**Tumbling toy robot: product brief**

**Who and why**
- A battery toy robot for children from four years: a ball-shaped body with two arms and two short feet, which turns somersaults.
- We sell it to toy chains. They reopen the price every year and send faulty toys back to us, so it must be cheap to make and survive rough play.
- 100,000 a year.

**What it does**
- A clap wakes it. Its eyes light up, it plays sounds and it tumbles.
- It ends on its feet without help.
- A somersault takes 3 s at most.
- It works on hard floors and short carpet, dry and indoors.

**Size and mass**
- Fits our standard carton, 145 × 120 × 110 mm inside.
- 300 g at most, with cells.

**Power**
- Three AAA cells (IEC R03), 4.5 V, changed by a parent.
- 1.5 hours of play from a set, with the arms moving about half the time.
- A cell put in the wrong way round does no harm.

**Rough handling**
- A child will hold the arms or force them round while they move. Nothing may break, and the arms may not push with more than 0.3 N m at the shoulders.
- 30 N sideways at the end of an arm does no damage.

**Standards**
- EN 71-1 and EN 62115.
- The cells can be reached only with a tool, and loosened fasteners stay with their cover.

**Cost**
- A cheap product: cost comes before finish wherever safety and the tumble allow.

**Shop and suppliers**
- We have a toolroom, moulding, pad printing, welding and assembly lines. Regular suppliers cover die casting, turned and pressed metal, springs, rubber, textiles, circuit boards, motors and packaging.

The designer's answer:

**What a somersault asks of the arms**

At the 300 g limit the toy weighs 2.9 N. The worst moment comes when the arms carry all of it at their full reach. With a reach of about 55 mm that is 2.9 × 0.055 = 0.16 N m at the shoulders. One arm turn gives at most one somersault, so 3 s means at least 20 rpm. The hardest load comes from the child: 30 N at the end of an arm is 1.6 N m, ten times what the tumble needs.

**Pushing off the floor, not shifting a weight**

A weight swung inside the ball would leave the arms as decoration. The heaviest load to swing would be the three cells, 34.5 g together. Swung through 60 mm, they move the centre of a 300 g toy by 34.5 × 60 / 300 = 7 mm, while the sole's front edge lies 20 mm ahead of the ankle. That doesn't tip it, so the arms push on the floor.

Two motors, one for each arm, would need their phase controlled. Each motor with its gearbox is about 46 mm long, and two end to end don't fit in the 83 mm between the shoulder walls. One motor turns a single shaft through the ball, and both arms sit on it in phase.

Each arm ends in a broad rocker, so the ball rolls over it instead of dropping off a point. Upside down the ball rolls on the middle of its crown, and a ridge on each side catches it if it leans.

**One millimetre gets it off its toes**

The shoulders stand 50.5 mm above the floor. A pad behind each rocker's middle reaches 54.7 mm from the shaft, so a passing arm lifts the body. If the toes reached as far as the pads, the toy could stay on its face. Under the toe the sole therefore follows a circle of 53.7 mm about the shaft, 1 mm inside the pads.

**From 8,000 rpm to one turn in two seconds**

A 130-size motor gives 1.2 mN m at 8,000 rpm on 4.5 V. At 65% gear efficiency, 0.16 N m needs a ratio of at least 205, and 20 rpm allows 400 at most. Four stages of 4:1 make 256. That gives 1.2 mN m × 256 × 0.65 = 0.2 N m at 31 rpm.

Three stages would need 5.9:1 each. With ten-tooth pinions the last wheel would then have a radius of 17.7 mm plus teeth and case wall, and the battery well stands only 18.8 mm behind the shaft. The 40-tooth wheel needs about 15 mm with its case.

The first three stages are module 0.5 and the last 0.6. Acetal and PA6 alternate along the train, so unlike plastics mesh. The idlers run on 2 mm steel pins. A motor plate pressed on the first idler's post holds the motor's nose and fixes the first mesh.

**A clutch the child can beat**

Without a clutch, 1.6 N m on the shaft puts 1.6 / 0.012 = 133 N on the last wheel's teeth. So the output gear isn't keyed to the shaft. A spring holds it with 17.5 N on six 45-degree posts at 6.5 mm radius, on a bush that is keyed. Under overload the gear rides up 0.8 mm, with 1.5 mm free above it. The spring then gives 21 N, and with greased friction of 0.1 the clutch slips at 21 × 6.5 × 1.1 / 0.9 = 167 N mm, about 0.17 N m. That is little more than the tumble's 160, but with the drag counted in the check below, a spring that gave 24 N there would pass the limit of 0.3 N m if friction rose to 0.2. The gear starts up the posts at 17.5 × 6.5 × 1.1 / 0.9 = 139 N mm, so it may stand part way up at the tumble's worst moment. The tooth force stays near 25 N even at 0.3 N m. Two E-clips close the spring's force within the shaft, so the case doesn't carry it.

**Shoulders**

The shaft is hexagon C45 bar, 4.5 mm across flats, which drives bushes and hubs without cross pins. One flat lies 0.5 mm lower at each end, so the arms go on only in phase. Acetal hubs are pressed 13 mm deep on it and run in the seam between the shells. Their 15 mm flanges can't pass the 11.3 mm openings, so an arm can't pull its hub out.

Sideways, 30 N pulling outward at 54.7 mm tips the arm about the far edge of the hub's 11 mm face and loads its screw with 30 × (54.7 + 5.5) / 5.5 = 328 N. Over the 9.7 mm² under the head that is 34 MPa in the ABS, against a yield of about 40.

**Finding its feet again**

Timing alone can't place the arms, since speed falls with the cells and the clutch may slip. A cam on the right hub works a small switch on the main board. It turns with the arms, so a slip doesn't lose the place.

After a somersault the body drops off its toes with about 10 mJ, while its heels hold about 5 mJ (estimates, still to be tested). It may roll on onto its back. The controller is therefore to turn the arms back until the cam's far edge shuts the switch, which should set the body on its soles. It then pauses and turns them forward to the near edge. This routine isn't written yet.

**Cells, door and power**

The three cells lie in a well in the rear shell, and the motor lies low and forward to balance them. Each plus contact stands about 0.6 mm behind two cheeks, so a pip of 0.8 mm reaches it and the flat end of a reversed cell doesn't. The door's M2.5 screws run in steel nuts, which outlast threads in ABS, and nylon washers keep the loosened screws in the door. A 3 A slide switch cuts everything.

**Face, sound and wires**

LEDs shine through a diffuser and a mask with 28 eye holes, behind a green visor. The microphone listens through a brow hole, and a 27 mm speaker plays through the back. Eleven wires run inside the ball, held by forks away from the seam and the hubs. None enters an arm. The four board sockets all differ, so the leads are hard to mix up.

**Moulds that open straight**

At 100,000 a year all the plastic pieces that we make are injection moulded. Shells, arms and feet are ABS, which is cheap and takes cement. Visor and diffuser are polycarbonate. The shells part through the shoulder openings, so neither needs a slide there. Only the sole needs one, for the eye in its ankle tab. The contacts are stamped from steel and have a nickel finish.

**Assembly and service**

The clutch is stacked on the shaft, the gearbox closed round it and the arms pressed on. This drive is laid into the rear shell and screwed down on two ears. The face is plugged in beside it, the ball is closed, the feet's tabs go up into the seam, and four screws from behind hold it all. The lower two also hold the feet. Changing an arm means opening the ball.

**Check against the brief**

- Carton: met, about 131 × 93 × 92 mm.
- Mass: met, about 266 g with cells.
- Somersault in 3 s: open, the routine must be shortened before the test. An arm turn takes 1.9 s at the motor's rated point, which leaves 1.1 s. The turn forward from the cam's far edge to its near edge is about 298° and alone takes 1.6 s, and the landing, the turn back and the pause come on top.
- Ending on its feet, hard floor and carpet: to be tested. The controller's software isn't written, and the pads reach only 1 mm further than the toes, less as they wear. If that is too little on carpet, they must be made longer.
- Clap, lights and sound: to be tested. The sounds aren't recorded yet.
- 1.5 hours of play: to be tested. 0.6 A for half the time takes 0.45 Ah, most of what an AAA cell gives at that drain. What the toy draws between tumbles must still be added.
- 0.3 N m limit: to be tested. If friction rises to 0.2, the clutch slips at (21 + 0.2 × 25) × 6.5 × 1.2 / 0.8 + 0.2 × 21 × 4.6 = 273 N mm, with the drag under the spring's end and along the rising gear's teeth included. At a friction of about 0.23 it would reach 0.3 N m. At 0.1 the posts alone hold 167 N mm, little more than the tumble's 160, so the tumble must be tested with this spring. If either test fails, spring and posts must be matched anew.
- Arms held or forced round: the clutch slips; to be tested. Twisted against each other: open, the hubs or shaft must change before the test, see below.
- 30 N sideways: to be tested, since 34 MPa under the screw head leaves little margin. If the ABS yields, the head needs a washer.
- Reversed cell: met, its flat end stops 0.6 mm short of the plus contact.
- Tool access: met, two screws hold the door.
- Captive screws: to be tested. A door screw leaves its nut after 3.0 mm, and its washer lets it rise 3.4. The washer's grip isn't shown, nor that 0.4 mm covers the tolerances.
- EN 71-1 and EN 62115: to be tested.
- Price: not costed.

One weakness stays. The clutch can't help when a child twists one arm against the other. In hub sockets 5.5 mm deep I estimate 50 MPa at 30 N, and the arms' ABS yields at about 40. The hubs' hexagons therefore reach 8 mm into the arms, which gives 50 × 5.5 / 8 = 34 MPa. That leaves little margin, so it needs a test too. The hub's bore on the 4.5 mm shaft fares worse: 34 × (7.5 / 4.5)² = 94 MPa over its straight 8 mm, and acetal yields at about 65. That seat must be longer or the shaft thicker before release. The shaft's clip grooves see 16 × 1,640 / (π × 3.2³) = 255 MPa in shear, so the bar must be cold drawn.

design.py (build123d, millimetres) builds the pieces and their assembly, and ends with product, the parts list, where each made piece names the folder of its shop programs. Its other words: bodies: what moves as one, the first standing still; joins: how the copies of a body hold; joints: a tree, each at 0 in the pose drawn; stops: copies that meet at the end of a range; couples: gears, screws, belts and cables; followers: pushed along until they touch; cables: drawn only; order: each copy with the way it comes from, and how far; show: about six seconds of the product at work; set: formed after fitting; in_place: wound, tied or threaded where it sits; yearly: how many are made in a year; spec: the ratings, loads, sizes and flows of such a product; drives: what moves each axis; tools: tool points with their payload. Part 1 of 3:

FILE: design.py
"""Tumbling ball robot: one motor turns both rocker arms, and the ball somersaults between them."""

import functools
import math

from build123d import *


# Moulding and screws
DRAFT = 0.7
WALL = 1.5
PLAY = 0.1
SCREW_D, PILOT_D, CLEAR_D, BOSS_D, HEAD_SEAT_D = 2.3, 1.9, 2.6, 5.0, 5.0  # thread-forming screws
PILOT_DEPTH, PC_PILOT_D = 7.1, 2.0
FORK_SIZE, FORK_SLOT = (5.0, 1.4), 1.2  # grips for the wires

# Ball: a spheroid about X, with its origin at the centre; the shells part at y = 0
BALL_R, BALL_HALF_WIDTH, BALL_HEIGHT = 45.5, 48.0, 47.5
SHOULDER_FLAT = 44.1
BOTTOM_FLAT = 42.0
SHELL = 2.5
LIP, LIP_LENGTH = 1.2, 1.2  # lap joint
SHOULDER_Y, SHOULDER_Z = -2.0, 3.0
ARM_POSE = -28.0
BLEND = 2.0
RIDGE_X, RIDGE_R, RIDGE_HEIGHT, RIDGE_SPAN = 23.2, 2.4, 1.7, 36.0
BELLY_STEP = 0.5
BELLY_EDGE = [(0, -31.6), (13, -32), (25.5, -29), (34, -22.2), (40, -11), (42.3, -2.5), (44.6, 3.6)]
BORDER_R, BORDER_HEIGHT = 2.2, 0.6
BORDER = [(0, 23), (11, 22.8), (20, 21.3), (29.8, 16.8), (35.3, 8.5), (36.1, 1), (33, -8.6), (26, -14.8), (17.5, -16.1), (8, -13.4), (0, -11.9)]
BROW_R, BROW_HEIGHT = 2.6, 0.6
BROW = [(14.3, 27.7), (18.8, 27.5), (23.2, 25.4)]
BROW_HOLE_D = 1.4
# Scoop sections: y, top, half width at the top, at the foot, height of the foot
SCOOP = [(-4, 45.1, 7.0, 9.5, 40.5), (-14, 44.1, 7.4, 11.8, 36.5), (-23.3, 42.3, 7.8, 13.6, 31.5), (-31, 40.0, 8.0, 14.5, 27.0)]
SCOOP_FACE_AT, SCOOP_LEAN = (0, -23.5, 42.0), 30.0
VENT_WIDTH, VENT_HEIGHT, VENT_DEPTH, VENT_BELOW = 14.6, 4.2, 0.6, 4.3
SLATS, SLAT_PITCH, SLAT_R = 3, 1.35, 0.55

# Face: x and z of the left half of each outline
VISOR_BROW = [(0, 15.7), (3.5, 16.4), (9, 18.4), (14.2, 20.3)]
VISOR_TEMPLE = [(14.2, 20.3), (19, 19.6), (26.4, 16.6), (31.8, 11.8), (34.2, 6.9)]
VISOR_NOTCH = [(34.2, 6.9), (31.6, 4.1), (30.7, -3.9), (32.6, -6.8)]
VISOR_CHEEK = [(32.6, -6.8), (30, -11.1), (26, -13.7), (19, -14.8), (10.5, -12.8), (4.5, -10.9), (0, -10.3)]
VISOR_SINK, VISOR_WALL, VISOR_FLANGE, VISOR_BACK = 0.7, 2.0, 1.6, 3.8
EYE_X, EYE_Z, EYE_PITCH, EYE_ROW, EYE_HOLE_D = 15.0, 7.0, 2.75, 2.3, 1.7
EYE_ARCH = [(0.5,), (0.5, 1.5), (1.5, 2.5), (2.5, 3.5)]
NOSE_Z, NOSE_SEAT_Y = 3.8, -39.8
MASK_SCREWS, MASK_LUG = [(20.9, -31.0), (-15.6, -33.2)], (14.0, 8.0, 3.0)  # z and y of the boss ends; the lugs
MASK_PEG_X, MASK_PEG_Z, MASK_PEG_D = 15.0, -0.4, 2.4
DIFFUSER_SIZE, DIFFUSER_Y, DIFFUSER_WALL = (52.0, 16.0), -31.0, 1.2
EYE_BOARD_SIZE, EYE_BOARD_Y, EYE_BOARD_T = (49.4, 13.4, 4.7), -24.5, 1.2
MOUTH = [(0, -17.7), (3.5, -17.3), (6.3, -16.5), (7.3, -18.3), (6.8, -22.5), (4, -26.1), (0, -27.2)]
TONGUE = [(0, -20.8), (2.5, -19.6), (4.4, -21), (3.9, -23.4), (2.1, -25), (0, -25.6)]
MOUTH_DISH = [(0, -18.6), (3.2, -18.3), (5.6, -17.7), (6.4, -19), (5.9, -22.3), (3.4, -25.4), (0, -26.4)]
MOUTH_SEAT, MOUTH_PEG_X, MOUTH_PEG_Z, MOUTH_PEG_D = 1.6, 3.8, -22.5, 2.0
MOUTH_FLOOR = (17.4, 13.4, 3.0, (0, -21.8))
MIC_AT, MIC_Y, MIC_D, MIC_LENGTH, MIC_SQUEEZE = (14.4, 29.0), -24.0, 7.5, 3.5, 0.3
FORK_AT, FORK_Y = (-7.5, 27.5), -21.0

UPPER_SCREW = (28.0, 30.0)  # its well opens beside the crown ridge

# Back and inside of the ball
LOWER_SCREW = (22.5, -30.5)
SHELL_SCREWS = [(side * x, z) for x, z in (UPPER_SCREW, LOWER_SCREW) for side in (1, -1)]
SCREW_FLOOR, UPPER_BOSS_Y, BOSS_WEB = 1.8, 1.5, 3.5
CELL_D, CELL_LENGTH, CELL_PITCH = 10.3, 44.3, 11.2  # IEC R03 (AAA): 43.3 to 44.5 long, with a pip 3.8 across at most and 0.8 high at least
CELL_Y, CELL_Z = 23.5, -4.0
CELL_ROWS = [(CELL_Z + row * CELL_PITCH, plus) for row, plus in ((1, 1), (0, -1), (-1, 1))]  # z, and the end of the well at which its pip lies
WELL_LENGTH, WELL_HEIGHT, WELL_FLOOR = 50.6, 34.6, 18.3
CHEEK, CHEEK_HEIGHT, PIP_SLOT, SPRING_SLOT = 2.0, 8.0, 4.2, 7.0  # the cheeks stand 0.6 before a plus contact, so that only a pip reaches it
DIVIDER, DIVIDER_X = (9.0, 1.3, 3.0), 10.5
RIBBON_WIDTH, RIBBON_T, RIBBON_LAP, RIBBON_TAIL = 8.0, 0.2, 10.0, 14.0
DOOR_MARGIN, DOOR_WALL, DOOR_RIB_X = 2.2, 2.0, 12.0
DOOR_SCREW_X, DOOR_SEAT_Y, DOOR_WEB, DOOR_CUP_D, DOOR_SCREW_CLEAR = 32.0, 29.6, 1.3, 8.0, 2.8
WASHER_D, WASHER_T, WASHER_POCKET = 5.0, 0.5, 4.0  # the washer can rise 3.4 with its screw, which is out of the nut after 3
NUT_FLATS, NUT_T, NUT_FLOOR, NUT_PLUG, NUT_BOSS_D = 5.0, 2.0, 1.7, 2.5, 8.6  # ISO 4032 M2.5
CONTACT_T, CONTACT_WIDTH, CONTACT_HEIGHT, CONTACT_SLOT = 0.5, 9.6, 10.4, 0.6
DOME_D, DOME_HEIGHT = 1.6, 0.9
TAB_Y, TAB_WIDTH, TAB_BEND_R, TAB_FOLD = 3.3, 1.6, 0.25, 1.5
LUG_WIDTH, LUG_LENGTH, LUG_HOLE_D = 2.6, 8.0, 1.2
COIL_D, COIL_WIRE, COIL_TURNS, COIL_FREE = 4.2, 0.4, 4.5, 8.5  # within the flat of 4.3 at the minus end; 4.3 N, 3.3 N on the shortest cell, and no set when solid
SPEAKER_Z, SPEAKER_Y, SPEAKER_D, SPEAKER_DEPTH = 24.0, 16.5, 27.0, 5.2
GRILLE_Z, GRILLE_PITCH, GRILLE_HOLE_D = 26.0, 3.4, 1.6
CLAMP_SCREW_X, CLAMP_T, CLAMP_FORKS, CLAMP_FORK_HEIGHT = 16.6, 1.8, (-10.5, -3.5), 7.0
REAR_FORKS = [((24.0, -1.5), 11.0), ((-33.0, -19.0), 8.0)]  # for the supply's leads: x and z, and y of the tip
FOAM_SIZE, FOAM_T, FOAM_FITTED = (12.0, 7.0), 2.0, 1.35
SWITCH_Z, SWITCH_Y, SWITCH_SCREW_X, SWITCH_TRAVEL, SWITCH_EAR_T = -30.5, 24.5, 9.5, 2.2, 0.5  # 1101M1 pattern
SWITCH_BODY, SWITCH_KNOB, SWITCH_PITCH, SWITCH_LUG = (12.7, 6.6, 6.4), (3.9, 5.0), 4.7, 3.0
SWITCH_RECESS, SWITCH_FLOOR = (15.0, 9.4), 27.7
THUMB_SIZE, THUMB_FLANGE, THUMB_SINK, THUMB_RIBS = (7.0, 6.4), 11.6, 0.75, (1.0, 2.4, 0.5)  # the ribs' width, pitch and height
BOARD_AT, BOARD_Y, BOARD_SIZE, BOARD_T = (-22.0, 3.0), 10.0, (33.0, 28.0, 1.5), 1.6
BOARD_HOLES = [(1.5, -10.3), (12.7, 1.5)]
PH, XH = (2.0, 3.9, 4.5, 6.0, 8.0, 0.75), (2.5, 4.9, 5.8, 7.0, 9.8, 1.0)  # JST: pitch, length over the pins' span, width, height, height with the plug, hole
SOCKETS = {"supply": ((-12.0, -9.9), 2, XH), "motor": ((11.0, 10.6), 3, PH), "speaker": ((0.2, 10.6), 2, PH), "face": ((-10.2, 10.6), 4, PH)}  # no two alike
HOME_X, HOME_CASE, HOME_TIP_D, HOME_FREE, HOME_TRAVEL = -36.0, (3.4, 4.2, 3.1), 1.6, 5.1, 1.8  # detector switch; it closes 0.6 in
BOARD_HOLE_D, EYE_WIRE_X, EYE_WIRE_PITCH, WIRE_HOLE_D = 2.7, -21.2, 3.6, 0.6

# Feet: height, half width, toe and heel; the origin is on the floor under the ankle
FOOT_X = LOWER_SCREW[0]
SOLE_T, FOOT_WALL = 4.5, 1.6
FOOT = [(SOLE_T, 15.5, -29.2, 15.9), (6.5, 15.2, -28.7, 15.6), (9, 14.5, -27.5, 15), (12, 13.5, -25, 14), (15, 12.4, -21.6, 13), (18, 11.3, -17.6, 12), (21, 10, -12.8, 10.5)]
# Under the toe the sole follows a circle of 53.7 about the shoulders, 1 inside the pads' reach, so that the arms lift the body well over it;
SOLE = [(0, 12.8, -20.3, 14), (2, 15.2, -25.1, 15.9), (3.5, 15.7, -28, 16.1), (SOLE_T, 15.8, -29.4, 16.2)]
TOE_GUARD, TOE_GUARD_TOP, TOE_GUARD_STEP = (8.0, 5.6), 7.0, 0.3  # its width at the sole and at its top
TOE_CAP_WIDTH, TOE_CAP_Z, TOE_CAP_R, TOE_CAP_FLANGE = 16.4, 7.9, 2.4, 1.2
DIMPLE_X, DIMPLE_Y, DIMPLE_R, DIMPLE_DEPTH = 9.6, (-19.5, -21.5, -23.3), 1.0, 0.22
ANKLE_WIDTH, ANKLE_T, SOLE_FLOOR, SOLE_RIB = 9.0, 2.0, 2.2, (-20.0, 11.0, 5.6)  # the rib's toe, heel and top

# Arm: X across, Y up the arm, Z outward from the shoulder plate's inner face
ARM_X, ARM_MID = 44.7, 10.2
PLATE, PLATE_Y, PLATE_T, PLATE_EDGE = (14.3, 16.2), -1.0, 2.0, 1.1
POD = [(15.5, 3, 2), (14, 7, 4.1), (11.5, 10.2, 6.8), (8, 12.6, 10), (3, 14.4, 13.4), (-2, 14.8, 15.4), (-7, 14, 16.4), (-12, 11.8, 16.6), (-18, 7.5, 16)]  # y, half width, height
POD_WALL, POD_RIM = 1.8, 0.5
BAND_WIDTH, BAND_END, BAND_STEP = 8.0, -6.0, 0.7
BUTTON_D, BUTTON_TOP, BUTTON_HOLE_D = 6.6, 17.5, 1.7
STUD_Y, STUD_SIZE = 8.3, (5.0, 2.2)
POD_SCREWS, POD_BOSS_Z = [(7.6, -6.2), (-7.6, -6.2)], 3.6
ELBOW_Y, ELBOW_D, ELBOW_LENGTH = -20.2, 14.4, 13.6
ELBOW_WALL, ELBOW_KEY = 2.1, (4.0, 6.0, 0.6)
SPAR_X, SPAR_T, SPAR_TOP = 4.2, 1.6, 9.5  # ribs from the hub to the elbow
CAP_HEIGHT, CAP_FACE_D, CAP_RING_D = 3.2, 7.8, 6.4
LINK_TOP, LINK_FOOT = (-22.5, 4.5, 6.4), (-34.6, 8.8, 9.5)  # y, half width, half depth
HORN, KNEE = (23.0, -21.6), (33.4, -33.0)
HOLLOW_Y, RIM_Y, HOLLOW_CENTRE = -34.2, -51.0, -7.4
HAND_WIDTH, RIM_WIDTH, RIB_WIDTH, RIB_T, HAND_WALL, HAND_WEB = 21.4, 15.0, 14.0, 1.25, 1.7, 2.0
RIBS = [((0, -35.3), (10.2, -49.4)), ((0, -42.4), (5.6, -50.2)), ((13.6, -31), (22.6, -44)), ((18, -28), (27.2, -40.4))]
ARC_RIBS = [(32.8, 6.0, 30.5), (37.5, 10.0, 31.0)]  # radius, from and to in degrees
TREAD_WIDTH, TREAD_HEIGHT, TREAD_SPAN = 5.4, 1.4, 25.0
PAD_X, PAD_Y, PAD_R, PAD_WIDTH, PAD_TOP = 3.7, -54.6, 4.0, 9.2, 2.0

# Drive. Gearbox: X is the robot's y, Y is up, Z runs along the shaft from the motor's face
GEARBOX_X = -3.0
STAGES = [(0.5, 8, 32), (0.5, 9, 36), (0.5, 10, 40), (0.6, 10, 40)]  # module, pinion, wheel; from the motor out
STAGE_ANGLES = [-79.0, 0.0, 90.0, 111.5]  # the way from each pinion to its wheel
SHIFT, BACKLASH, PINION_ADDENDUM, WHEEL_ADDENDA = 0.5, 0.08, 0.9, (1.0, 1.0, 1.0, 1.1)  # contact ratios of 1.3 to 1.4, and 1.05 with all play taken up
WHEEL_Z = [(2.5, 5.0), (5.5, 8.0), (8.5, 11.5), (12.0, 17.0)]
PINION_Z = [(2.0, 6.0), (5.0, 8.5), (8.0, 12.0), (11.5, 17.5)]
PIN_D, PIN_LENGTH, PIN_SEAT, POST_D, END_PLAY = 2.0, 20.0, 4.0, 4.4, 0.3  # ISO 2338 pins
MOTOR_D, MOTOR_FLATS, MOTOR_LENGTH, MOTOR_SHAFT_D = 20.0, 15.0, 25.0, 2.0  # 130 frame
MOTOR_NOSE, MOTOR_TAIL, MOTOR_LUG_X = (6.0, 1.6), (10.0, 2.0), 7.3
MOTOR_PLATE_R, MOTOR_PLATE_EYE = 6.0, 3.8
HALF_TUBE_WAY, HALF_TUBE_CUT = 143.0, 1.3  # the way that its back looks, and its edges' distance from the motor's axis
CASE_DEPTH, CASE_ROOM, CASE_PILOT = 18.5, 0.95, 9.5
GUARD_D, GUARD_LENGTH, MOTOR_FORK = 11.2, 24.5, (0, 7.1)
CASE_SCREWS = [(4, 150.0), (4, 35.0), (1, 235.0)]  # axis, and the way from it
EAR_Y, EAR_WIDTH, SADDLE_HEIGHT = BOARD_Y, 7.6, 1.8
EARS = [(21.0, -12.0), (-15.0, -26.8)]  # x and z in the ball: on the cover, on the case
SHAFT_FLATS, SHAFT_LENGTH, GRIP, SEAT_LENGTH = 4.5, 86.0, 0.04, 5.6
KEY_DEPTH, KEY_LENGTH = 0.5, 13.5  # one flat lies lower at both ends of the shaft and on each hub, so the arms only go on in phase
GROOVE_D, CLIP_T = 3.2, 0.6  # DIN 6799: 7.3 across at most, so it passes the bearings
JOURNAL_D, RUNNING, PIN_PLAY, SNUG = 7.6, 0.18, 0.08, 0.04  # play of a moulded journal, of an idler on its pin, and of what locates
CLUTCH_POSTS, CLUTCH_R, CLUTCH_POST_D, CLUTCH_POST_HEIGHT, CLUTCH_FLANK = 6, 6.5, 3.0, 0.8, 45.0
FLANGE_D, FLANGE_T, GEAR_HUB, RING_D, RING_T = 16.6, 1.4, 1.0, 11.4, 1.0
SPRING_D, SPRING_WIRE, SPRING_FITTED, SPRING_FREE = 10.1, 1.0, 8.0, 11.9  # three working turns: 17.5 N, and 21 N on the posts' tops: greased, the clutch slips at 0.17 to 0.27 N m
HUB_D, HUB_FLANGE_D, HUB_FLATS, HUB_SPIGOT, HUB_INNER_X = 11.0, 15.0, 7.5, 8.0, 30.0
HUB_BARREL_R, HUB_FLANGE_T, HUB_LEAD_IN, HUB_GRIP, HUB_SEAT = 4.6, 2.0, 0.8, 0.02, 8.0
CAM_NOSE_R, CAM_NOSE_AT, CAM_LENGTH, CAM_PEAK, CAM_DWELL = 2.4, 4.3, 4.6, 12.0, 18.0  # it holds the home switch shut from 10 degrees before the standing pose to 52 after

CENTRES = [module * (small + large) / 2 for module, small, large in STAGES]
AXES = [Vector(0, 0)]  # motor, three idlers, shaft
for distance, angle in zip(CENTRES[::-1], STAGE_ANGLES[::-1]):
    AXES.insert(0, AXES[0] - Vector(distance, 0).rotate(Axis.Z, angle))
CLUTCH_Z, RING_Z = WHEEL_Z[3][0] + FLANGE_T, WHEEL_Z[3][1] + GEAR_HUB
SPRING_Z = RING_Z + RING_T
SEAT_Z, BUSH_TOP = SPRING_Z + SPRING_FITTED, SPRING_Z + 2
DOME_Z = SEAT_Z + 1.2 + END_PLAY / 2
CLIP_Z = (-2.7 - CLIP_T, DOME_Z + 2.2)
WELL_BACK = WELL_FLOOR - WALL
DOOR_FOOT_Y = DOOR_SEAT_Y - DOOR_WEB - WASHER_POCKET
NUT_Y = DOOR_FOOT_Y - NUT_FLOOR
NUT_BOSS_Y = NUT_Y - NUT_T - NUT_PLUG
PLUS_GAP = CONTACT_T + DOME_HEIGHT
COIL_FITTED = WELL_LENGTH - CELL_LENGTH - PLUS_GAP - CONTACT_T
CLAMP_Y = SPEAKER_Y - SPEAKER_DEPTH - FOAM_FITTED
BOSS_ENDS = [(UPPER_BOSS_Y, UPPER_BOSS_Y)] * 2 + [(-ANKLE_T / 2, ANKLE_T / 2)] * 2  # front and rear, at each shell screw
DOOR_SCREWS = [(side * DOOR_SCREW_X, CELL_Z) for side in (1, -1)]
ELBOW_TOP = ELBOW_Y + ELBOW_D / 2
ANKLE_EYE = BALL_HEIGHT + LOWER_SCREW[1]
UP = (Align.CENTER, Align.CENTER, Align.MIN)


def across(y):
    """The plane at that y, with x to the right and z up; its normal looks forward."""
    return Plane.XZ.offset(-y)


def level(z):
    return Plane.XY.offset(z)


def prism(sketch, plane, depth, angle=0.0):
    """The sketch drawn out of the plane, to either side; with an angle it narrows as it goes."""
    with BuildPart() as body:
        extrude(plane * sketch, depth, dir=plane.z_dir)
        if angle:
            sides = [face for face in body.faces() if abs(face.normal_at().dot(plane.z_dir)) < 0.5]
            draft(sides, Plane(plane.origin, z_dir=plane.z_dir * depth), angle)
    return body.part


def pin(plane, at, d, depth, angle=0.0):
    """A round of that diameter on the plane, drawn out like a prism."""
    stand = Plane(plane.from_local_coords(at), x_dir=plane.x_dir, z_dir=plane.z_dir * depth)
    if not angle:
        return Solid.make_cylinder(d / 2, abs(depth), stand)
    return Solid.make_cone(d / 2, d / 2 - abs(depth) * math.tan(math.radians(angle)), abs(depth), stand)


def screw_hole(plane, at, d, depth):
    """A drafted hole with a lead-in."""
    return pin(plane, at, d, depth, 0.5) + pin(plane, at, d + 0.6, math.copysign(0.4, depth), 45)


def oblong(width, height, radius=0.0, at=(0, 0)):
    with BuildSketch() as shape:
        with Locations(at):
            RectangleRounded(width, height, radius) if radius else Rectangle(width, height)
    return shape.sketch


def slot(start, end, width):
    middle = (Vector(start) + Vector(end)) / 2
    with BuildSketch() as shape:
        SlotCenterPoint(middle, end, width)
    return shape.sketch


def fork(tip, at, depth, grip):
    """A blade that runs from its tip to its root; its tapered slot grips the wires, which pass along Y."""
    return prism(oblong(*FORK_SIZE, at=at), tip, depth, -0.5) - prism(oblong(FORK_SLOT, 4, at=at), tip, grip, 1.5)


def hexagon(flats):
    with BuildSketch() as shape:
        RegularPolygon(flats / 2, 6, major_radius=False)
    return shape.sketch


def keyed(flats):
    """A hexagon whose upper flat lies lower."""
    return hexagon(flats) - oblong(flats, 2, at=(0, flats / 2 - KEY_DEPTH + 1))


def band(rounds):
    """The outline of a band drawn tight round circles (centre, radius), which follow each other anticlockwise."""
    ways = []
    for (a, ra), (b, rb) in zip(rounds, rounds[1:] + rounds[:1]):
        ways.append((b - a).normalized().rotate(Axis.Z, -math.degrees(math.acos((ra - rb) / (b - a).length))))
    with BuildSketch() as shape:
        with BuildLine():
            for n, (centre, radius) in enumerate(rounds):
                following, next_radius = rounds[(n + 1) % len(rounds)]
                middle = (ways[n] - ways[n - 1]).rotate(Axis.Z, -90).normalized()
                ThreePointArc([centre + way * radius for way in (ways[n - 1], middle, ways[n])])
                Line(centre + ways[n] * radius, following + ways[n] * next_radius)
        make_face()
    return shape.sketch


def grown(sketch, by):
    with BuildSketch() as shape:
        add(sketch)
        offset(amount=by, kind=Kind.ARC)
    return shape.sketch.to_splines() if shape.edges().filter_by(GeomType.OFFSET) else shape.sketch


def mirrored(half):
    """The points of the other half of a symmetric outline, without those on the middle line."""
    return [(-x, y) for x, y in half[::-1] if x]


def smooth(half):
    with BuildSketch() as shape:
        with BuildLine():
            Spline(half + mirrored(half), periodic=True)
        make_face()
    return shape.sketch


def turned(profile):
    """A solid about Z from its (radius, z) corners."""
    with BuildPart() as body:
        with BuildSketch(Plane.XZ):
            Polygon(*profile, align=None)
        revolve(axis=Axis.Z)
    return body.part


def common(first, *others):
    for other in others:
        first = Part() + (first & other)
    return first


def blended(base, feature, radius):
    """The two as one, with a blend wherever they meet off the seam."""
    with BuildPart() as body:
        add([base, feature])
        fillet([edge for edge in new_edges(base, feature, combined=body.part) if abs(edge.center().Y) > 0.3], radius)
    return body.part


# The ball's skin


@functools.cache
def spheroid(height, side):
    """The ball's surface raised by height. Side -1 serves the front, 1 the back."""
    with BuildPart() as body:
        with BuildSketch():
            Ellipse(BALL_HALF_WIDTH + height, BALL_R + height)
            split(bisect_by=Plane.XZ, keep=Keep.TOP if side > 0 else Keep.BOTTOM)
        revolve(axis=Axis.X)
    return body.part


@functools.cache
def flats(height):
    """What lies within the flats at the shoulders and between the feet."""
    outline = oblong(2 * (SHOULDER_FLAT + height), 120, at=(0, 60 - BOTTOM_FLAT - height))
    return prism(outline, across(0), 60, 1) + prism(outline, across(0), -60, 1)


@functools.cache
def ball(height, side):
    return common(spheroid(height, side), flats(min(height, 0)))


def skin_y(x, z, height=0.0):
    """How far the raised surface lies from the seam."""
    return (BALL_R + height) * math.sqrt(1 - (x / (BALL_HALF_WIDTH + height)) ** 2 - (z / (BALL_R + height)) ** 2)


def under(x, z, depth):
    """The point that lies so deep under the face at x, z."""
    point = Vector(x, -skin_y(x, z), z)
    return point - point.normalized() * depth


def through(sketch, side):
    """The outline carried from the seam out through one shell."""
    return prism(sketch, across(0), -60 * side)


def patch(sketch, outer, inner, side):
    """The layer between two heights of the skin, within an outline."""
    return common(spheroid(outer, side), through(sketch, side)) - spheroid(inner, side)


def half(side, past=0.0):
    """The space on one side of the seam, and a little past it."""
    return prism(oblong(140, 140), across(-side * past), -70 * side)


def border(side):
    """One half of the round bead that frames the visor."""
    centres = [under(side * x, z, BORDER_R - BORDER_HEIGHT) for x, z in BORDER]
    with BuildPart() as body:
        with BuildLine():
            Spline(centres, tangents=[(side, 0, 0), (-side, 0, 0)], tangent_scalars=(1, 1))
        with BuildSketch(Plane(centres[0], x_dir=-centres[0], z_dir=(side, 0, 0))):
            Circle(BORDER_R)
        sweep()
    return body.part


def brow(side):
    """A raised bean with round ends."""
    inner, middle, outer = [under(side * x, z, BROW_R - BROW_HEIGHT) for x, z in BROW]
    with BuildPart() as body:
        with BuildLine():
            path = ThreePointArc(inner, middle, outer)
        with BuildSketch(Plane(inner, x_dir=inner.cross(path % 0).cross(path % 0), z_dir=path % 0)):
            Circle(BROW_R)
        sweep()
        for end, way in ((inner, -(path % 0)), (outer, path % 1)):
            add(Solid.make_sphere(BROW_R, Plane(end, x_dir=end.cross(way).cross(way), z_dir=way), angle1=0))
    return body.part


def ridge(x, side):
    radius = skin_y(x, 0, RIDGE_HEIGHT - RIDGE_R)
    way = Axis((0, 0, 0), (-side, 0, 0))
    with BuildPart() as body:
        with BuildSketch(Plane((x, 0, radius), x_dir=(0, 0, -1), z_dir=(0, side, 0))):
            Circle(RIDGE_R)
        revolve(axis=way, revolution_arc=RIDGE_SPAN)
        add(Solid.make_sphere(RIDGE_R, Plane((x, 0, radius), x_dir=(0, 0, -1), z_dir=(0, side, 0)), angle1=0).rotate(way, RIDGE_SPAN))
    return body.part


SCOOP_FACE = Plane(SCOOP_FACE_AT, x_dir=(1, 0, 0), z_dir=Vector(0, -1, 0).rotate(Axis.X, -SCOOP_LEAN))


def scoop(wall=0.0):
    """The air scoop on the forehead; with a wall, the room under it."""
    with BuildPart() as body:
        for y, top, narrow, wide, foot in SCOOP:
            with BuildSketch(across(y)) as section:
                with BuildLine():
                    Polyline((narrow - wall / 2, top - wall - 0.7), (wide - wall, foot - wall), (wall - wide, foot - wall), (wall / 2 - narrow, top - wall - 0.7))
                    ThreePointArc((wall / 2 - narrow, top - wall - 0.7), (0, top - wall), (narrow - wall / 2, top - wall - 0.7))
                make_face()
                fillet(section.vertices().group_by(Axis.Y)[-1], 2.6)
        loft()
        split(bisect_by=SCOOP_FACE.offset(-wall), keep=Keep.BOTTOM)
        if not wall:
            brim = body.faces().sort_by(Axis(SCOOP_FACE.origin, SCOOP_FACE.z_dir))[-1].edges().sort_by(Axis.Z)[1:]
            fillet(brim, 0.9)
    return body.part


def vent():
    """The blind slatted recess in the scoop's face."""
    with BuildPart() as body:
        add(prism(oblong(VENT_WIDTH, VENT_HEIGHT, 1.4, (0, -VENT_BELOW)), SCOOP_FACE.offset(-VENT_DEPTH), 1.2, -SCOOP_LEAN - 2))
        for n in range(SLATS):
            axis = SCOOP_FACE.from_local_coords((-VENT_WIDTH, -VENT_BELOW + (n - 1) * SLAT_PITCH, -VENT_DEPTH - 0.2))
            add(Solid.make_cylinder(SLAT_R, 2 * VENT_WIDTH, Plane(axis, x_dir=-SCOOP_FACE.z_dir, z_dir=(1, 0, 0))), mode=Mode.SUBTRACT)
    return body.part


@functools.cache
def skin(side):
    """One shell's outer body, with the raised belly and the crown ridges."""
    with BuildPart() as cone:  # the belly's edge stands square on the skin
        for y in (8, 50):
            with BuildSketch(across(side * y)):
                with BuildLine():
                    edge = Spline([Vector(x, z) * y / skin_y(x, z) for x, z in mirrored(BELLY_EDGE) + BELLY_EDGE])
                    Polyline(edge @ 1, edge @ 1 + (0, y), edge @ 0 + (0, y), edge @ 0)
                make_face()
        loft(ruled=True)
    with BuildPart() as body:
        add(blended(common(spheroid(0, side), half(side)), ridge(RIDGE_X, side) + ridge(-RIDGE_X, side), BLEND))
        add(common(spheroid(BELLY_STEP, side), through(oblong(120, 60, at=(0, BELLY_EDGE[-1][1] - 30)), side)) - cone.part)
        add(flats(0), mode=Mode.INTERSECT)
    return body.part


@functools.cache
def window():
    with BuildSketch() as shape:
        with BuildLine():
            Spline(mirrored(VISOR_BROW) + VISOR_BROW)
            Spline(VISOR_CHEEK + mirrored(VISOR_CHEEK))
            for side in (1, -1):
                Spline([(side * x, z) for x, z in VISOR_TEMPLE])
                Polyline([(side * x, z) for x, z in VISOR_NOTCH])
        make_face()
        fillet(shape.vertices(), 0.8)
    return shape.sketch


def boss(at, y, side, d=BOSS_D):
    """A drafted boss that ends at y and runs out into one shell's wall."""
    return common(pin(across(y), at, d, -side * 55, -0.5), spheroid(-SHELL / 2, side))


def rim_boss(at, y):
    """A boss of the front shell that stands past the seam, tied to the wall by a web."""
    web = prism(slot(at, Vector(at) * 1.15, BOSS_WEB), across(0), 30, -0.5)
    return common(pin(across(y), at, BOSS_D, 30, -0.5) + web, spheroid(-SHELL / 2 - 0.3, -1))


def pilot(at, y, side, d=PILOT_D, depth=None):
    """The hole in a shell's boss, cored down to the wall."""
    return screw_hole(across(y), at, d, -side * (depth or skin_y(*at, -SHELL) - side * y - 2))


def shoulder_holes(side):
    """Bearings for the hubs. The front shell has the deeper share, which runs straight to the seam."""
    plane, at = Plane.YZ.offset(-70), (SHOULDER_Y, SHOULDER_Z)
    return pin(plane, at, HUB_D + 0.3, 140) if side > 0 else prism(slot(at, (2, SHOULDER_Z), HUB_D + 0.3), plane, 140)


def ankle_slots():
    return [prism(oblong(ANKLE_WIDTH + 0.6, 2 * LIP_LENGTH + 0.4, at=(side * FOOT_X, 0)), level(-70), 36.5) for side in (1, -1)]


# Shells and face


def make_front_shell():
    face = skin(-1)
    for feature in (scoop(), brow(1), brow(-1), border(1) + border(-1)):
        face = blended(face, feature, BLEND)
    with BuildPart() as shell:
        add(face)
        add(common(ball(LIP - SHELL, -1), prism(oblong(120, 120), across(LIP_LENGTH), 2 * LIP_LENGTH)))  # lap joint
        add(front_room(), mode=Mode.SUBTRACT)
        add(vent(), mode=Mode.SUBTRACT)
        add(through(window(), -1), mode=Mode.SUBTRACT)
        # Bosses for the shell screws and the mask, the wires' fork and the microphone's pocket
        add([boss(at, y, -1) if y < 0 else rim_boss(at, y) for at, (y, _) in zip(SHELL_SCREWS, BOSS_ENDS)])
        add([boss((0, z), y, -1) for z, y in MASK_SCREWS])
        add(common(fork(across(FORK_Y), FORK_AT, 20, 5.5), spheroid(-SHELL / 2, -1)))
        add(boss(MIC_AT, MIC_Y + MIC_LENGTH, -1, MIC_D + 2.2) - pin(across(MIC_Y), MIC_AT, MIC_D - 2, 20, 0.5))
        add(pin(across(MIC_Y), MIC_AT, MIC_D - MIC_SQUEEZE, -MIC_LENGTH), mode=Mode.SUBTRACT)
        add([pilot(at, y, -1) for at, (y, _) in zip(SHELL_SCREWS, BOSS_ENDS)], mode=Mode.SUBTRACT)
        add([pilot((0, z), y, -1, depth=PILOT_DEPTH) for z, y in MASK_SCREWS], mode=Mode.SUBTRACT)
        for side in (1, -1):
            add([pin(across(-25), (side * x, z), BROW_HOLE_D, 20) for x, z in BROW[::2]], mode=Mode.SUBTRACT)
            add(pin(across(-25), (side * MOUTH_PEG_X, MOUTH_PEG_Z), MOUTH_PEG_D + PLAY, 20), mode=Mode.SUBTRACT)
        add(through(smooth(MOUTH), -1) - spheroid(-MOUTH_SEAT, -1), mode=Mode.SUBTRACT)
        add(shoulder_holes(-1), mode=Mode.SUBTRACT)
        add(ankle_slots(), mode=Mode.SUBTRACT)
    return shell.part


def front_room():
    """The inside of the front shell: it follows the scoop, and leaves a floor under the mouth."""
    return ball(-SHELL, -1) + scoop(SHELL + 0.2) - patch(oblong(*MOUTH_FLOOR), 0, -MOUTH_SEAT - WALL, -1)


def door_outline():
    with BuildSketch() as shape:
        with Locations((0, CELL_Z)):
            RectangleRounded(WELL_LENGTH + 2 * DOOR_MARGIN, WELL_HEIGHT + 2 * DOOR_MARGIN, 3.5)
            SlotCenterToCenter(2 * DOOR_SCREW_X, DOOR_CUP_D + 1.2)
        fillet([v for v in shape.vertices() if abs(v.X) < DOOR_SCREW_X - 1 and abs(v.Y - CELL_Z) < DOOR_CUP_D], 1.2)
    return shape.sketch


def contact_places():
    """End of the well, middle and width of each contact: terminal and bridge at either end."""
    return [(end, CELL_Z + end * offset_z, width) for end in (1, -1) for offset_z, width in ((CELL_PITCH, CONTACT_WIDTH), (-CELL_PITCH / 2, CONTACT_WIDTH + CELL_PITCH))]


def battery_well():
    """The room for three AAA cells. The contacts slide down T-slots, and their tabs and lugs pass the floor."""
    floor, cheeks, deep = across(WELL_FLOOR), WELL_LENGTH / 2 - CHEEK, CHEEK_HEIGHT + 1
    with BuildPart() as room:
        add(prism(oblong(2 * cheeks, WELL_HEIGHT, at=(0, CELL_Z)), floor, -30, -DRAFT))
        add(prism(oblong(WELL_LENGTH + 0.3, WELL_HEIGHT + 0.3, at=(0, CELL_Z)), floor.offset(-CHEEK_HEIGHT), -22, -DRAFT))
        for end, z, width in contact_places():
            x = end * (WELL_LENGTH - CONTACT_SLOT) / 2
            add(prism(oblong(CONTACT_SLOT, width + PLAY, at=(x, z)), floor, -deep, -0.5))
            add(prism(oblong(CONTACT_SLOT, 2 * TAB_Y + TAB_WIDTH + 0.4, at=(x, z)), floor, WALL))
        for z, plus in CELL_ROWS:
            for end, width in ((plus, PIP_SLOT), (-plus, SPRING_SLOT)):
                with BuildSketch(Plane.YZ.offset(end * (cheeks - 1))):
                    side = [(WELL_FLOOR, width / 2), (WELL_FLOOR + CHEEK_HEIGHT - 1, width / 2 + 0.07), (WELL_FLOOR + deep, width / 2 + 1.2)]
                    Polygon(*[(y, z - out) for y, out in side], *[(y, z + out) for y, out in side[::-1]], align=None)
                extrude(amount=end * (CHEEK + 1 - CONTACT_SLOT / 2), dir=(1, 0, 0))
        add([prism(oblong(*DIVIDER[:2], at=(side * DIVIDER_X, CELL_Z + row * CELL_PITCH / 2)), floor, -DIVIDER[2]) for side in (1, -1) for row in (1, -1)], mode=Mode.SUBTRACT)
        # A channel for the ribbon, and the slot that its end passes
        add(prism(oblong(RIBBON_WIDTH + 1, WELL_HEIGHT, at=(0, CELL_Z)), floor, RIBBON_T))
        add(prism(oblong(RIBBON_WIDTH + 1, 1.0, at=(0, CELL_Z - WELL_HEIGHT / 2 + 0.5)), floor, WALL))
    return room.part


def grille():
    spots = [Vector(column + row % 2 / 2, row * math.sqrt(3) / 2) * GRILLE_PITCH for row in range(-2, 3) for column in range(-3, 3)]
    return [pin(across(SPEAKER_Y), (spot.X, GRILLE_Z + spot.Y), GRILLE_HOLE_D, -30) for spot in spots if spot.length < 2.1 * GRILLE_PITCH]


def rear_pockets(by=0.0):
    """What is open to the outside of the rear shell beside the well: door seat, screw wells and switch recess."""
    pockets = [through(grown(door_outline(), by) if by else door_outline(), 1) - spheroid(-DOOR_WALL - by, 1)]
    pockets += [pin(across(DOOR_FOOT_Y - by), at, DOOR_CUP_D + 2 * (PLAY + by), -15, -DRAFT) for at in DOOR_SCREWS]
    pockets += [pin(across(y + SCREW_FLOOR - by), at, HEAD_SEAT_D + 2 * by, -45, -0.5) for at, (_, y) in zip(SHELL_SCREWS, BOSS_ENDS)]
    return pockets + [prism(oblong(*(size + 2 * by for size in SWITCH_RECESS), 1.5, (0, SWITCH_Z)), across(SWITCH_FLOOR - by), -12, -2)]


def make_rear_shell():
    inside = spheroid(-SHELL / 2, 1)
    clamp_screws = [(side * CLAMP_SCREW_X, SPEAKER_Z) for side in (1, -1)]
    switch_screws = [(side * SWITCH_SCREW_X, SWITCH_Z) for side in (1, -1)]
    well_screws = [(BOARD_AT[0] + x, BOARD_AT[1] + z) for x, z in BOARD_HOLES] + EARS[:1]
    with BuildPart() as shell:
        add(skin(1))
        add(ball(-SHELL, 1), mode=Mode.SUBTRACT)
        add(common(ball(-LIP, 1), half(-1, LIP_LENGTH + 2 * PLAY)), mode=Mode.SUBTRACT)
        # Speaker seat
        seat = boss((0, SPEAKER_Z), SPEAKER_Y - 2, 1, SPEAKER_D + 2.6) - pin(across(SPEAKER_Y), (0, SPEAKER_Z), SPEAKER_D - 1.6, -30, 0.5)
        add(seat - pin(across(SPEAKER_Y), (0, SPEAKER_Z), SPEAKER_D + 2 * PLAY, 3, -DRAFT))
        # Battery well, the ledge under the door and the nuts' bosses
        add(common(prism(oblong(WELL_LENGTH + 2 * WALL, WELL_HEIGHT + 2 * WALL, WALL, (0, CELL_Z)), across(WELL_BACK), -30, -DRAFT), inside))
        add(patch(grown(door_outline(), WALL), -SHELL / 2, -DOOR_WALL - WALL, 1))
        add([boss(at, y, 1, d) for at in DOOR_SCREWS for y, d in ((DOOR_FOOT_Y - WALL, DOOR_CUP_D + 3.2), (NUT_BOSS_Y, NUT_BOSS_D))])
        add(prism(oblong(2 * DOOR_SCREW_X, BOSS_WEB, at=(0, CELL_Z)), across(NUT_BOSS_Y + 0.5), NUT_BOSS_Y - NUT_Y - 1, -0.5))
        # Bosses
        add([boss(at, y, 1, HEAD_SEAT_D + 2 * WALL) for at, (_, y) in zip(SHELL_SCREWS, BOSS_ENDS)])
        add([boss(at, CLAMP_Y, 1) for at in clamp_screws])
        add([pin(across(BOARD_Y), at, BOSS_D, BOARD_Y - WELL_BACK - 0.5, -0.5) for at in well_screws])
        add(boss(EARS[1], EAR_Y, 1))
        add(common(prism(oblong(WALL, 4, at=(EARS[1][0], EARS[1][1] + 3)), across(WELL_BACK), -30, -0.5), inside))
        add([common(fork(across(y), at, y - (WELL_BACK + 0.5 if abs(at[0]) < WELL_LENGTH / 2 else 30), -4), inside) for at, y in REAR_FORKS])
        add(common(prism(oblong(SWITCH_RECESS[0] + 2.6, SWITCH_RECESS[1] + 2.6, 2.5, (0, SWITCH_Z)), across(SWITCH_FLOOR - WALL), -12, -2), inside))
        add([boss(at, SWITCH_Y, 1, 4.2) for at in switch_screws])
        # Pockets and holes
        add([battery_well(), *rear_pockets()], mode=Mode.SUBTRACT)
        add(grille(), mode=Mode.SUBTRACT)
        add([pin(across(y), at, CLEAR_D, -SCREW_FLOOR) for at, (_, y) in zip(SHELL_SCREWS, BOSS_ENDS)], mode=Mode.SUBTRACT)
        add([pin(across(DOOR_FOOT_Y), at, DOOR_SCREW_CLEAR, NUT_FLOOR) for at in DOOR_SCREWS], mode=Mode.SUBTRACT)
        add([prism(Pos(*at) * hexagon(NUT_FLATS + PLAY), across(NUT_Y), NUT_Y - NUT_BOSS_Y, -0.5) for at in DOOR_SCREWS], mode=Mode.SUBTRACT)
        add([pilot(at, CLAMP_Y, 1) for at in clamp_screws] + [pilot(EARS[1], EAR_Y, 1)], mode=Mode.SUBTRACT)
        add([pilot(at, BOARD_Y, 1, depth=PILOT_DEPTH) for at in well_screws], mode=Mode.SUBTRACT)
        add([pilot(at, SWITCH_Y, 1, 1.6, 5.1) for at in switch_screws], mode=Mode.SUBTRACT)
        add(prism(oblong(THUMB_SIZE[0] + SWITCH_TRAVEL + 0.6, THUMB_SIZE[1] + 0.4, 1.0, (0, SWITCH_Z)), across(SWITCH_FLOOR), WALL), mode=Mode.SUBTRACT)
        add(prism(oblong(THUMB_FLANGE + SWITCH_TRAVEL + 0.6, THUMB_SIZE[1] + 0.6, 1.0, (0, SWITCH_Z)), across(SWITCH_FLOOR - WALL), 3, -DRAFT), mode=Mode.SUBTRACT)
        add(shoulder_holes(1), mode=Mode.SUBTRACT)
        add(ankle_slots(), mode=Mode.SUBTRACT)
    return shell.part


def door_counterbores(by=0.0):
    return [pin(across(DOOR_SEAT_Y - by), at, 5.4 + 2 * by, -15, -DRAFT) for at in DOOR_SCREWS]


def make_battery_door():
    inside = spheroid(-DOOR_WALL / 2, 1)
    with BuildPart() as door:
        add(patch(grown(door_outline(), -0.15), 0, -DOOR_WALL, 1))
        add([common(pin(across(DOOR_FOOT_Y), at, DOOR_CUP_D, -15, -DRAFT), inside) for at in DOOR_SCREWS])
        # Ribs keep the cells down in a tumble
        for x in (DOOR_RIB_X, -DOOR_RIB_X):
            add(common(prism(oblong(1.25, WELL_HEIGHT - 6, at=(x, CELL_Z)), across(CELL_Y + CELL_D / 2 + 0.25), -20, -0.5), inside))
        add(door_counterbores(), mode=Mode.SUBTRACT)
        add([pin(across(DOOR_SEAT_Y), at, DOOR_SCREW_CLEAR, DOOR_WEB) for at in DOOR_SCREWS], mode=Mode.SUBTRACT)
        add([pin(across(DOOR_FOOT_Y), at, WASHER_D + 0.5, -WASHER_POCKET, 0.5) for at in DOOR_SCREWS], mode=Mode.SUBTRACT)
    return door.part


def make_nut_cap():
    """Cemented over a door nut, so that the screw can't push it in. Z points at the nut."""
    with BuildPart() as cap:
        add(pin(level(0), (0, 0), NUT_BOSS_D - 0.6, -1.2, 2))
        add(prism(hexagon(NUT_FLATS), level(0), NUT_PLUG - 0.05, 1))
        add(pin(level(NUT_PLUG), (0, 0), DOOR_SCREW_CLEAR + 0.1, -NUT_PLUG, 1), mode=Mode.SUBTRACT)
    return cap.part


def make_switch_cap():
    """A ribbed thumb pad on the switch's knob, just under the skin."""
    at, back, (rib, pitch, height) = (0, SWITCH_Z), across(SWITCH_Y + 0.2), THUMB_RIBS
    pad = prism(oblong(*THUMB_SIZE, 0.8, at), back, -15, DRAFT)
    with BuildPart() as cap:
        add(common(pad, spheroid(-THUMB_SINK, 1)))
        add([common(prism(oblong(rib, THUMB_SIZE[1] - 1, at=(n * pitch, SWITCH_Z)), back, -15, 0.5), spheroid(height - THUMB_SINK, 1)) for n in (-1, 0, 1)])
        add(prism(oblong(THUMB_FLANGE, THUMB_SIZE[1], 0.8, at), back, SWITCH_Y + WALL + 0.4 - SWITCH_FLOOR, DRAFT))
        add(common(prism(oblong(SWITCH_KNOB[0] + 0.02, SWITCH_KNOB[0] + 0.02, at=at), back, -15, 0.5), spheroid(-THUMB_SINK - 1.1, 1)), mode=Mode.SUBTRACT)
    return cap.part


def make_visor():
    with BuildPart() as visor:
        add(patch(grown(window(), -0.15), -VISOR_SINK, -VISOR_BACK, -1))
        add(patch(grown(window(), VISOR_FLANGE), -SHELL, -VISOR_BACK, -1))  # flange
        add(common(spheroid(-VISOR_SINK - VISOR_WALL, -1), through(grown(window(), -1.4), -1)), mode=Mode.SUBTRACT)
    return visor.part


def eye_holes():
    return [(side * EYE_X + way * column * EYE_PITCH, EYE_Z - row * EYE_ROW) for side in (1, -1) for row, columns in enumerate(EYE_ARCH) for column in columns for way in (1, -1)]


def mask_pockets(by=0.0):
    """Seats for the shell's bosses and for the nose screw's head."""
    seats = [pin(across(y + by), (0, z), BOSS_D + 0.4 + 2 * by, 15, -DRAFT) for z, y in MASK_SCREWS]
    return [*seats, pin(across(NOSE_SEAT_Y + by), (0, NOSE_Z), HEAD_SEAT_D + 2 * by, 6)]


def make_eye_mask():
    face, inside = spheroid(-VISOR_BACK, -1), spheroid(-VISOR_BACK - WALL / 2, -1)
    with BuildPart() as mask:
        add(through(grown(window(), VISOR_FLANGE), -1))
        add([through(oblong(*MASK_LUG, (0, z - math.copysign(2, z))), -1) for z, y in MASK_SCREWS])
        add(spheroid(-VISOR_BACK - WALL, -1), mode=Mode.SUBTRACT)
        add([pin(across(y + WALL), (0, z), BOSS_D + 3, 15, -DRAFT) for z, y in MASK_SCREWS])
        add(face, mode=Mode.INTERSECT)
        add(common(pin(across(NOSE_SEAT_Y + WALL), (0, NOSE_Z), HEAD_SEAT_D + 2.4, 6), inside))
        add([common(pin(across(DIFFUSER_Y + DIFFUSER_WALL), (x, MASK_PEG_Z), MASK_PEG_D, 15, -0.5), inside) for x in (MASK_PEG_X, -MASK_PEG_X)])
        add(mask_pockets(), mode=Mode.SUBTRACT)
        add([pin(across(-25), (0, z), CLEAR_D, 20) for z in (NOSE_Z, *(z for z, y in MASK_SCREWS))], mode=Mode.SUBTRACT)
        add([pin(across(-25), at, EYE_HOLE_D, 20) for at in eye_holes()], mode=Mode.SUBTRACT)
    return mask.part


def make_diffuser():
    width, height = DIFFUSER_SIZE
    nose, front = (0, NOSE_Z), NOSE_SEAT_Y + WALL
    with BuildPart() as tray:
        add(prism(oblong(width, height, 6, nose), across(EYE_BOARD_Y + EYE_BOARD_T), EYE_BOARD_Y + EYE_BOARD_T - DIFFUSER_Y, DRAFT))
        add(prism(oblong(width - 3.6, height - 3.6, 4.2, nose), across(EYE_BOARD_Y), EYE_BOARD_Y - DIFFUSER_Y - DIFFUSER_WALL, DRAFT), mode=Mode.SUBTRACT)
        add(prism(grown(oblong(*EYE_BOARD_SIZE, nose), PLAY), across(EYE_BOARD_Y), -2), mode=Mode.SUBTRACT)
        add(pin(across(DIFFUSER_Y), nose, BOSS_D, DIFFUSER_Y - front, DRAFT))
        add(pin(across(DIFFUSER_Y), nose, BOSS_D, DIFFUSER_Y - EYE_BOARD_Y, DRAFT))
        add([screw_hole(across(y), nose, PC_PILOT_D, y - DIFFUSER_Y) for y in (front, EYE_BOARD_Y)], mode=Mode.SUBTRACT)
        add([pin(across(DIFFUSER_Y), (x, MASK_PEG_Z), MASK_PEG_D + 0.2, -2) for x in (MASK_PEG_X, -MASK_PEG_X)], mode=Mode.SUBTRACT)
    return tray.part


def make_mouth():
    with BuildSketch() as heart:
        with BuildLine():
            Spline(TONGUE + [(-x, z) for x, z in TONGUE[-2::-1]])
        make_face()
    with BuildPart() as mouth:
        add(patch(grown(smooth(MOUTH), -PLAY), 0, -MOUTH_SEAT, -1))
        add(through(smooth(MOUTH_DISH), -1) - spheroid(-0.5, -1), mode=Mode.SUBTRACT)
        add(patch(heart.sketch, -0.15, -MOUTH_SEAT / 2, -1))
        for x in (MOUTH_PEG_X, -MOUTH_PEG_X):
            add(common(pin(across(2.4 - skin_y(x, MOUTH_PEG_Z, -MOUTH_SEAT)), (x, MOUTH_PEG_Z), MOUTH_PEG_D, 8), spheroid(-MOUTH_SEAT / 2, -1)))
    return mouth.part


def make_speaker_clamp():  # Z points away from the speaker
    with BuildPart() as clamp:
        add(prism(slot((-CLAMP_SCREW_X, 0), (CLAMP_SCREW_X, 0), 7.5), level(0), CLAMP_T, 2))
        add([fork(level(CLAMP_T + CLAMP_FORK_HEIGHT), (x, 0), -CLAMP_FORK_HEIGHT, -5.5) for x in CLAMP_FORKS])  # for the face's and the speaker's leads
        with Locations((CLAMP_SCREW_X, 0, CLAMP_T), (-CLAMP_SCREW_X, 0, CLAMP_T)):
            Hole(CLEAR_D / 2)
    return clamp.part

# Feet


def footprint(row, inset=0.0):
    z, width, toe, heel = row[0], row[1] - inset, row[2] + inset, row[3] - inset
    return smooth([(0, heel), (0.62 * width, heel - 3), (0.93 * width, heel - 13), (width, 0.52 * toe), (0.87 * width, 0.84 * toe), (0.48 * width, 0.977 * toe), (0, toe)])


@functools.cache
def foot_body(wall=0.0):
    """The foot's outer body; with a wall, the room inside it."""
    with BuildPart() as body:
        for n, (z, width, toe, heel) in enumerate(FOOT):
            below, above = FOOT[max(n - 1, 0)], FOOT[min(n + 1, len(FOOT) - 1)]
            instep = wall * (math.hypot(1, (above[2] - below[2]) / (above[0] - below[0])) - 1)
            add(level(z - wall * (n == 0) + wall * (n == len(FOOT) - 1)) * footprint((z, width, toe + instep, heel), wall))
        loft()
    return body.part


def ball_on_foot(gap=0.15):
    """The ball as the left foot meets it."""
    return Pos(-FOOT_X, 0, BALL_HEIGHT) * common(Rot(90, 0, 0) * spheroid(BELLY_STEP + gap, 1), flats(gap))


def toe_window(by=0.0):
    """The toe cap's outline, carried through the instep."""
    return prism(oblong(TOE_CAP_WIDTH + 2 * by, 30, TOE_CAP_R + by, (0, TOE_CAP_Z - by + 15)), across(-8), 30)


def toe_guard():
    """The outline of the tab by which the sole's welt rises at the toe."""
    (wide, narrow), top = TOE_GUARD, TOE_GUARD_TOP
    with BuildSketch() as shape:
        Polygon((-wide / 2, SOLE_T), (wide / 2, SOLE_T), (narrow / 2, top), (-narrow / 2, top), align=None)
    return prism(shape.sketch, across(-20), 15)


@functools.cache
def make_left_foot():
    with BuildPart() as foot:
        add(foot_body())
        add(common(Pos(0, -TOE_GUARD_STEP, 0) * foot_body(), toe_guard()))
        add(foot_body(FOOT_WALL), mode=Mode.SUBTRACT)
        add(ball_on_foot(), mode=Mode.SUBTRACT)
        add(toe_window(), mode=Mode.SUBTRACT)
        # Three dimples each side of the toe cap
        spots = [foot_body().find_intersection_points(Axis((side * DIMPLE_X, y, 30), (0, 0, -1)))[0] for side in (1, -1) for y in DIMPLE_Y]
        with Locations([Plane(spot + normal * (DIMPLE_R - DIMPLE_DEPTH), x_dir=normal, z_dir=normal.cross(Vector(0, 1, 0))) for spot, normal in spots]):
            Sphere(DIMPLE_R, mode=Mode.SUBTRACT)
    return foot.part


def make_right_foot():
    with BuildPart() as foot:
        mirror(make_left_foot(), about=Plane.YZ)
    return foot.part


@functools.cache
def make_left_toe_cap():
    with BuildPart() as cap:
        add(common(foot_body(), toe_window(-PLAY)))
        add(common(foot_body(FOOT_WALL), toe_window(TOE_CAP_FLANGE)))  # flange
        add(foot_body(FOOT_WALL + 1.1), mode=Mode.SUBTRACT)
        add(ball_on_foot(), mode=Mode.SUBTRACT)
    return cap.part


def make_right_toe_cap():
    with BuildPart() as cap:
        mirror(make_left_toe_cap(), about=Plane.YZ)
    return cap.part


def make_sole():
    with BuildPart() as sole:
        add([level(row[0]) * footprint(row) for row in SOLE])
        loft(ruled=True)
        # Lip inside the foot, a rib, and the ankle tab that a shell screw passes
        add(prism(footprint(FOOT[0], FOOT_WALL + 0.3), level(SOLE_T), 1.0))
        add([level(SOLE_FLOOR) * footprint(SOLE[1], 3.0), level(SOLE_T + 1.0) * footprint(FOOT[0], FOOT_WALL + 1.3)])
        loft(mode=Mode.SUBTRACT)
        add(prism(slot((0, SOLE_RIB[0]), (0, SOLE_RIB[1]), WALL), level(SOLE_FLOOR), SOLE_RIB[2] - SOLE_FLOOR, 1))
        taper = 2 * (ANKLE_EYE - SOLE_FLOOR) * math.tan(math.radians(0.5))
        add(prism(oblong(ANKLE_WIDTH, ANKLE_T + taper - 0.04), level(SOLE_FLOOR), ANKLE_EYE + 4 - SOLE_FLOOR, 0.5))
        add(pin(across(ANKLE_T), (0, ANKLE_EYE), CLEAR_D, 2 * ANKLE_T), mode=Mode.SUBTRACT)
    return sole.part


# Arms


def both_ways(sketch, reach):
    """The outline drawn to both sides of the arm's middle plane, with draft."""
    return prism(sketch, level(ARM_MID), reach, DRAFT) + prism(sketch, level(ARM_MID), -reach, DRAFT)


def crescent(inset=0.0):
    """The rocker's outline: a hollow between two horns, and the rim that it rolls on."""
    with BuildSketch() as shape:
        with BuildLine():
            ThreePointArc(mirrored([HORN])[0], (0, HOLLOW_Y), HORN)
            ThreePointArc(mirrored([KNEE])[0], (0, RIM_Y), KNEE)
            Line(HORN, KNEE)
            Line(mirrored([HORN, KNEE]))
        make_face()
        if inset:
            offset(amount=-inset, kind=Kind.INTERSECTION)
        fillet(shape.vertices().sort_by(Axis.Y)[:2], 4.0 - inset)
        fillet(shape.vertices().sort_by(Axis.Y)[-2:], max(1.6 - inset, 0.5))
    return shape.sketch


def hand_sides():
    """The rocker is widest at its horns and narrows toward its rim."""
    near, far = HOLLOW_CENTRE - HOLLOW_Y, HOLLOW_CENTRE - RIM_Y
    slope = (HAND_WIDTH - RIM_WIDTH) / 2 / (far - near)
    wide, narrow = HAND_WIDTH / 2 + 5 * slope, RIM_WIDTH / 2 - 3 * slope
    return Pos(0, HOLLOW_CENTRE, ARM_MID) * Rot(0, 0, 90) * turned([(near - 5, -wide), (far + 3, -narrow), (far + 3, narrow), (near - 5, wide)])


def rib_outlines():
    ribs = [slot((side * a[0], a[1]), (side * b[0], b[1]), RIB_T) for a, b in RIBS for side in (1, -1)]
    for radius, start, end in ARC_RIBS:
        for side in (1, -1):
            with BuildSketch() as rib:
                with BuildLine():
                    path = CenterArc((0, HOLLOW_CENTRE), radius, side * start - 90, side * (end - start))
                SlotArc(path, RIB_T)
            ribs.append(rib.sketch)
    return ribs


def tread():
    """The ridge along the rim."""
    radius, low = (KNEE[0] ** 2 + (KNEE[1] - RIM_Y) ** 2) / 2 / (KNEE[1] - RIM_Y), RIM_Y - TREAD_HEIGHT
    rise = radius - math.sqrt(radius**2 - TREAD_SPAN**2) + TREAD_HEIGHT
    with BuildPart() as body:
        with BuildSketch(Plane((0, low + TREAD_WIDTH / 2, ARM_MID), x_dir=(0, 1, 0), z_dir=(1, 0, 0))):
            Circle(TREAD_WIDTH / 2)
        revolve(axis=Axis((0, low + (TREAD_SPAN**2 + rise**2) / 2 / rise, 0), (0, 0, 1)))
        add(prism(oblong(2 * KNEE[0], 20, at=(0, RIM_Y)), level(0), 2 * ARM_MID), mode=Mode.INTERSECT)
    return body.part


def pad():
    """The stud behind the rim's middle. It reaches further from the shoulder than the soles do, and so lifts the body over the toes."""
    top = Plane((PAD_X, PAD_Y + PAD_R, ARM_MID + PAD_TOP), x_dir=(0, 1, 0), z_dir=(0, 0, 1))
    with BuildPart() as body:
        add(pin(top, (0, 0), 2 * PAD_R, -PAD_WIDTH, DRAFT))
        for end, radius in ((0, 2.5), (-1, PAD_TOP)):
            fillet(body.faces().sort_by(Axis.Z)[end].edges(), radius)
    return body.part


def link():
    """The splayed wrist between elbow and rocker."""
    with BuildPart() as body:
        for y, width, depth in (LINK_TOP, LINK_FOOT):
            with BuildSketch(Plane((0, y, ARM_MID), x_dir=(1, 0, 0), z_dir=(0, -1, 0))):
                Polygon((width, 0), (width - 0.15, depth), (0.15 - width, depth), (-width, 0), (0.15 - width, -depth), (width - 0.15, -depth), align=None)
        loft(ruled=True)
    return body.part


def barrel(d, length):
    return pin(Plane.YZ.offset(-length / 2), (ELBOW_Y, ARM_MID), d, length)


def oval(inset=0.0):
    with BuildSketch() as shape:
        with Locations((0, PLATE_Y)):
            Ellipse(PLATE[0] - inset, PLATE[1] - inset)
    return shape.sketch
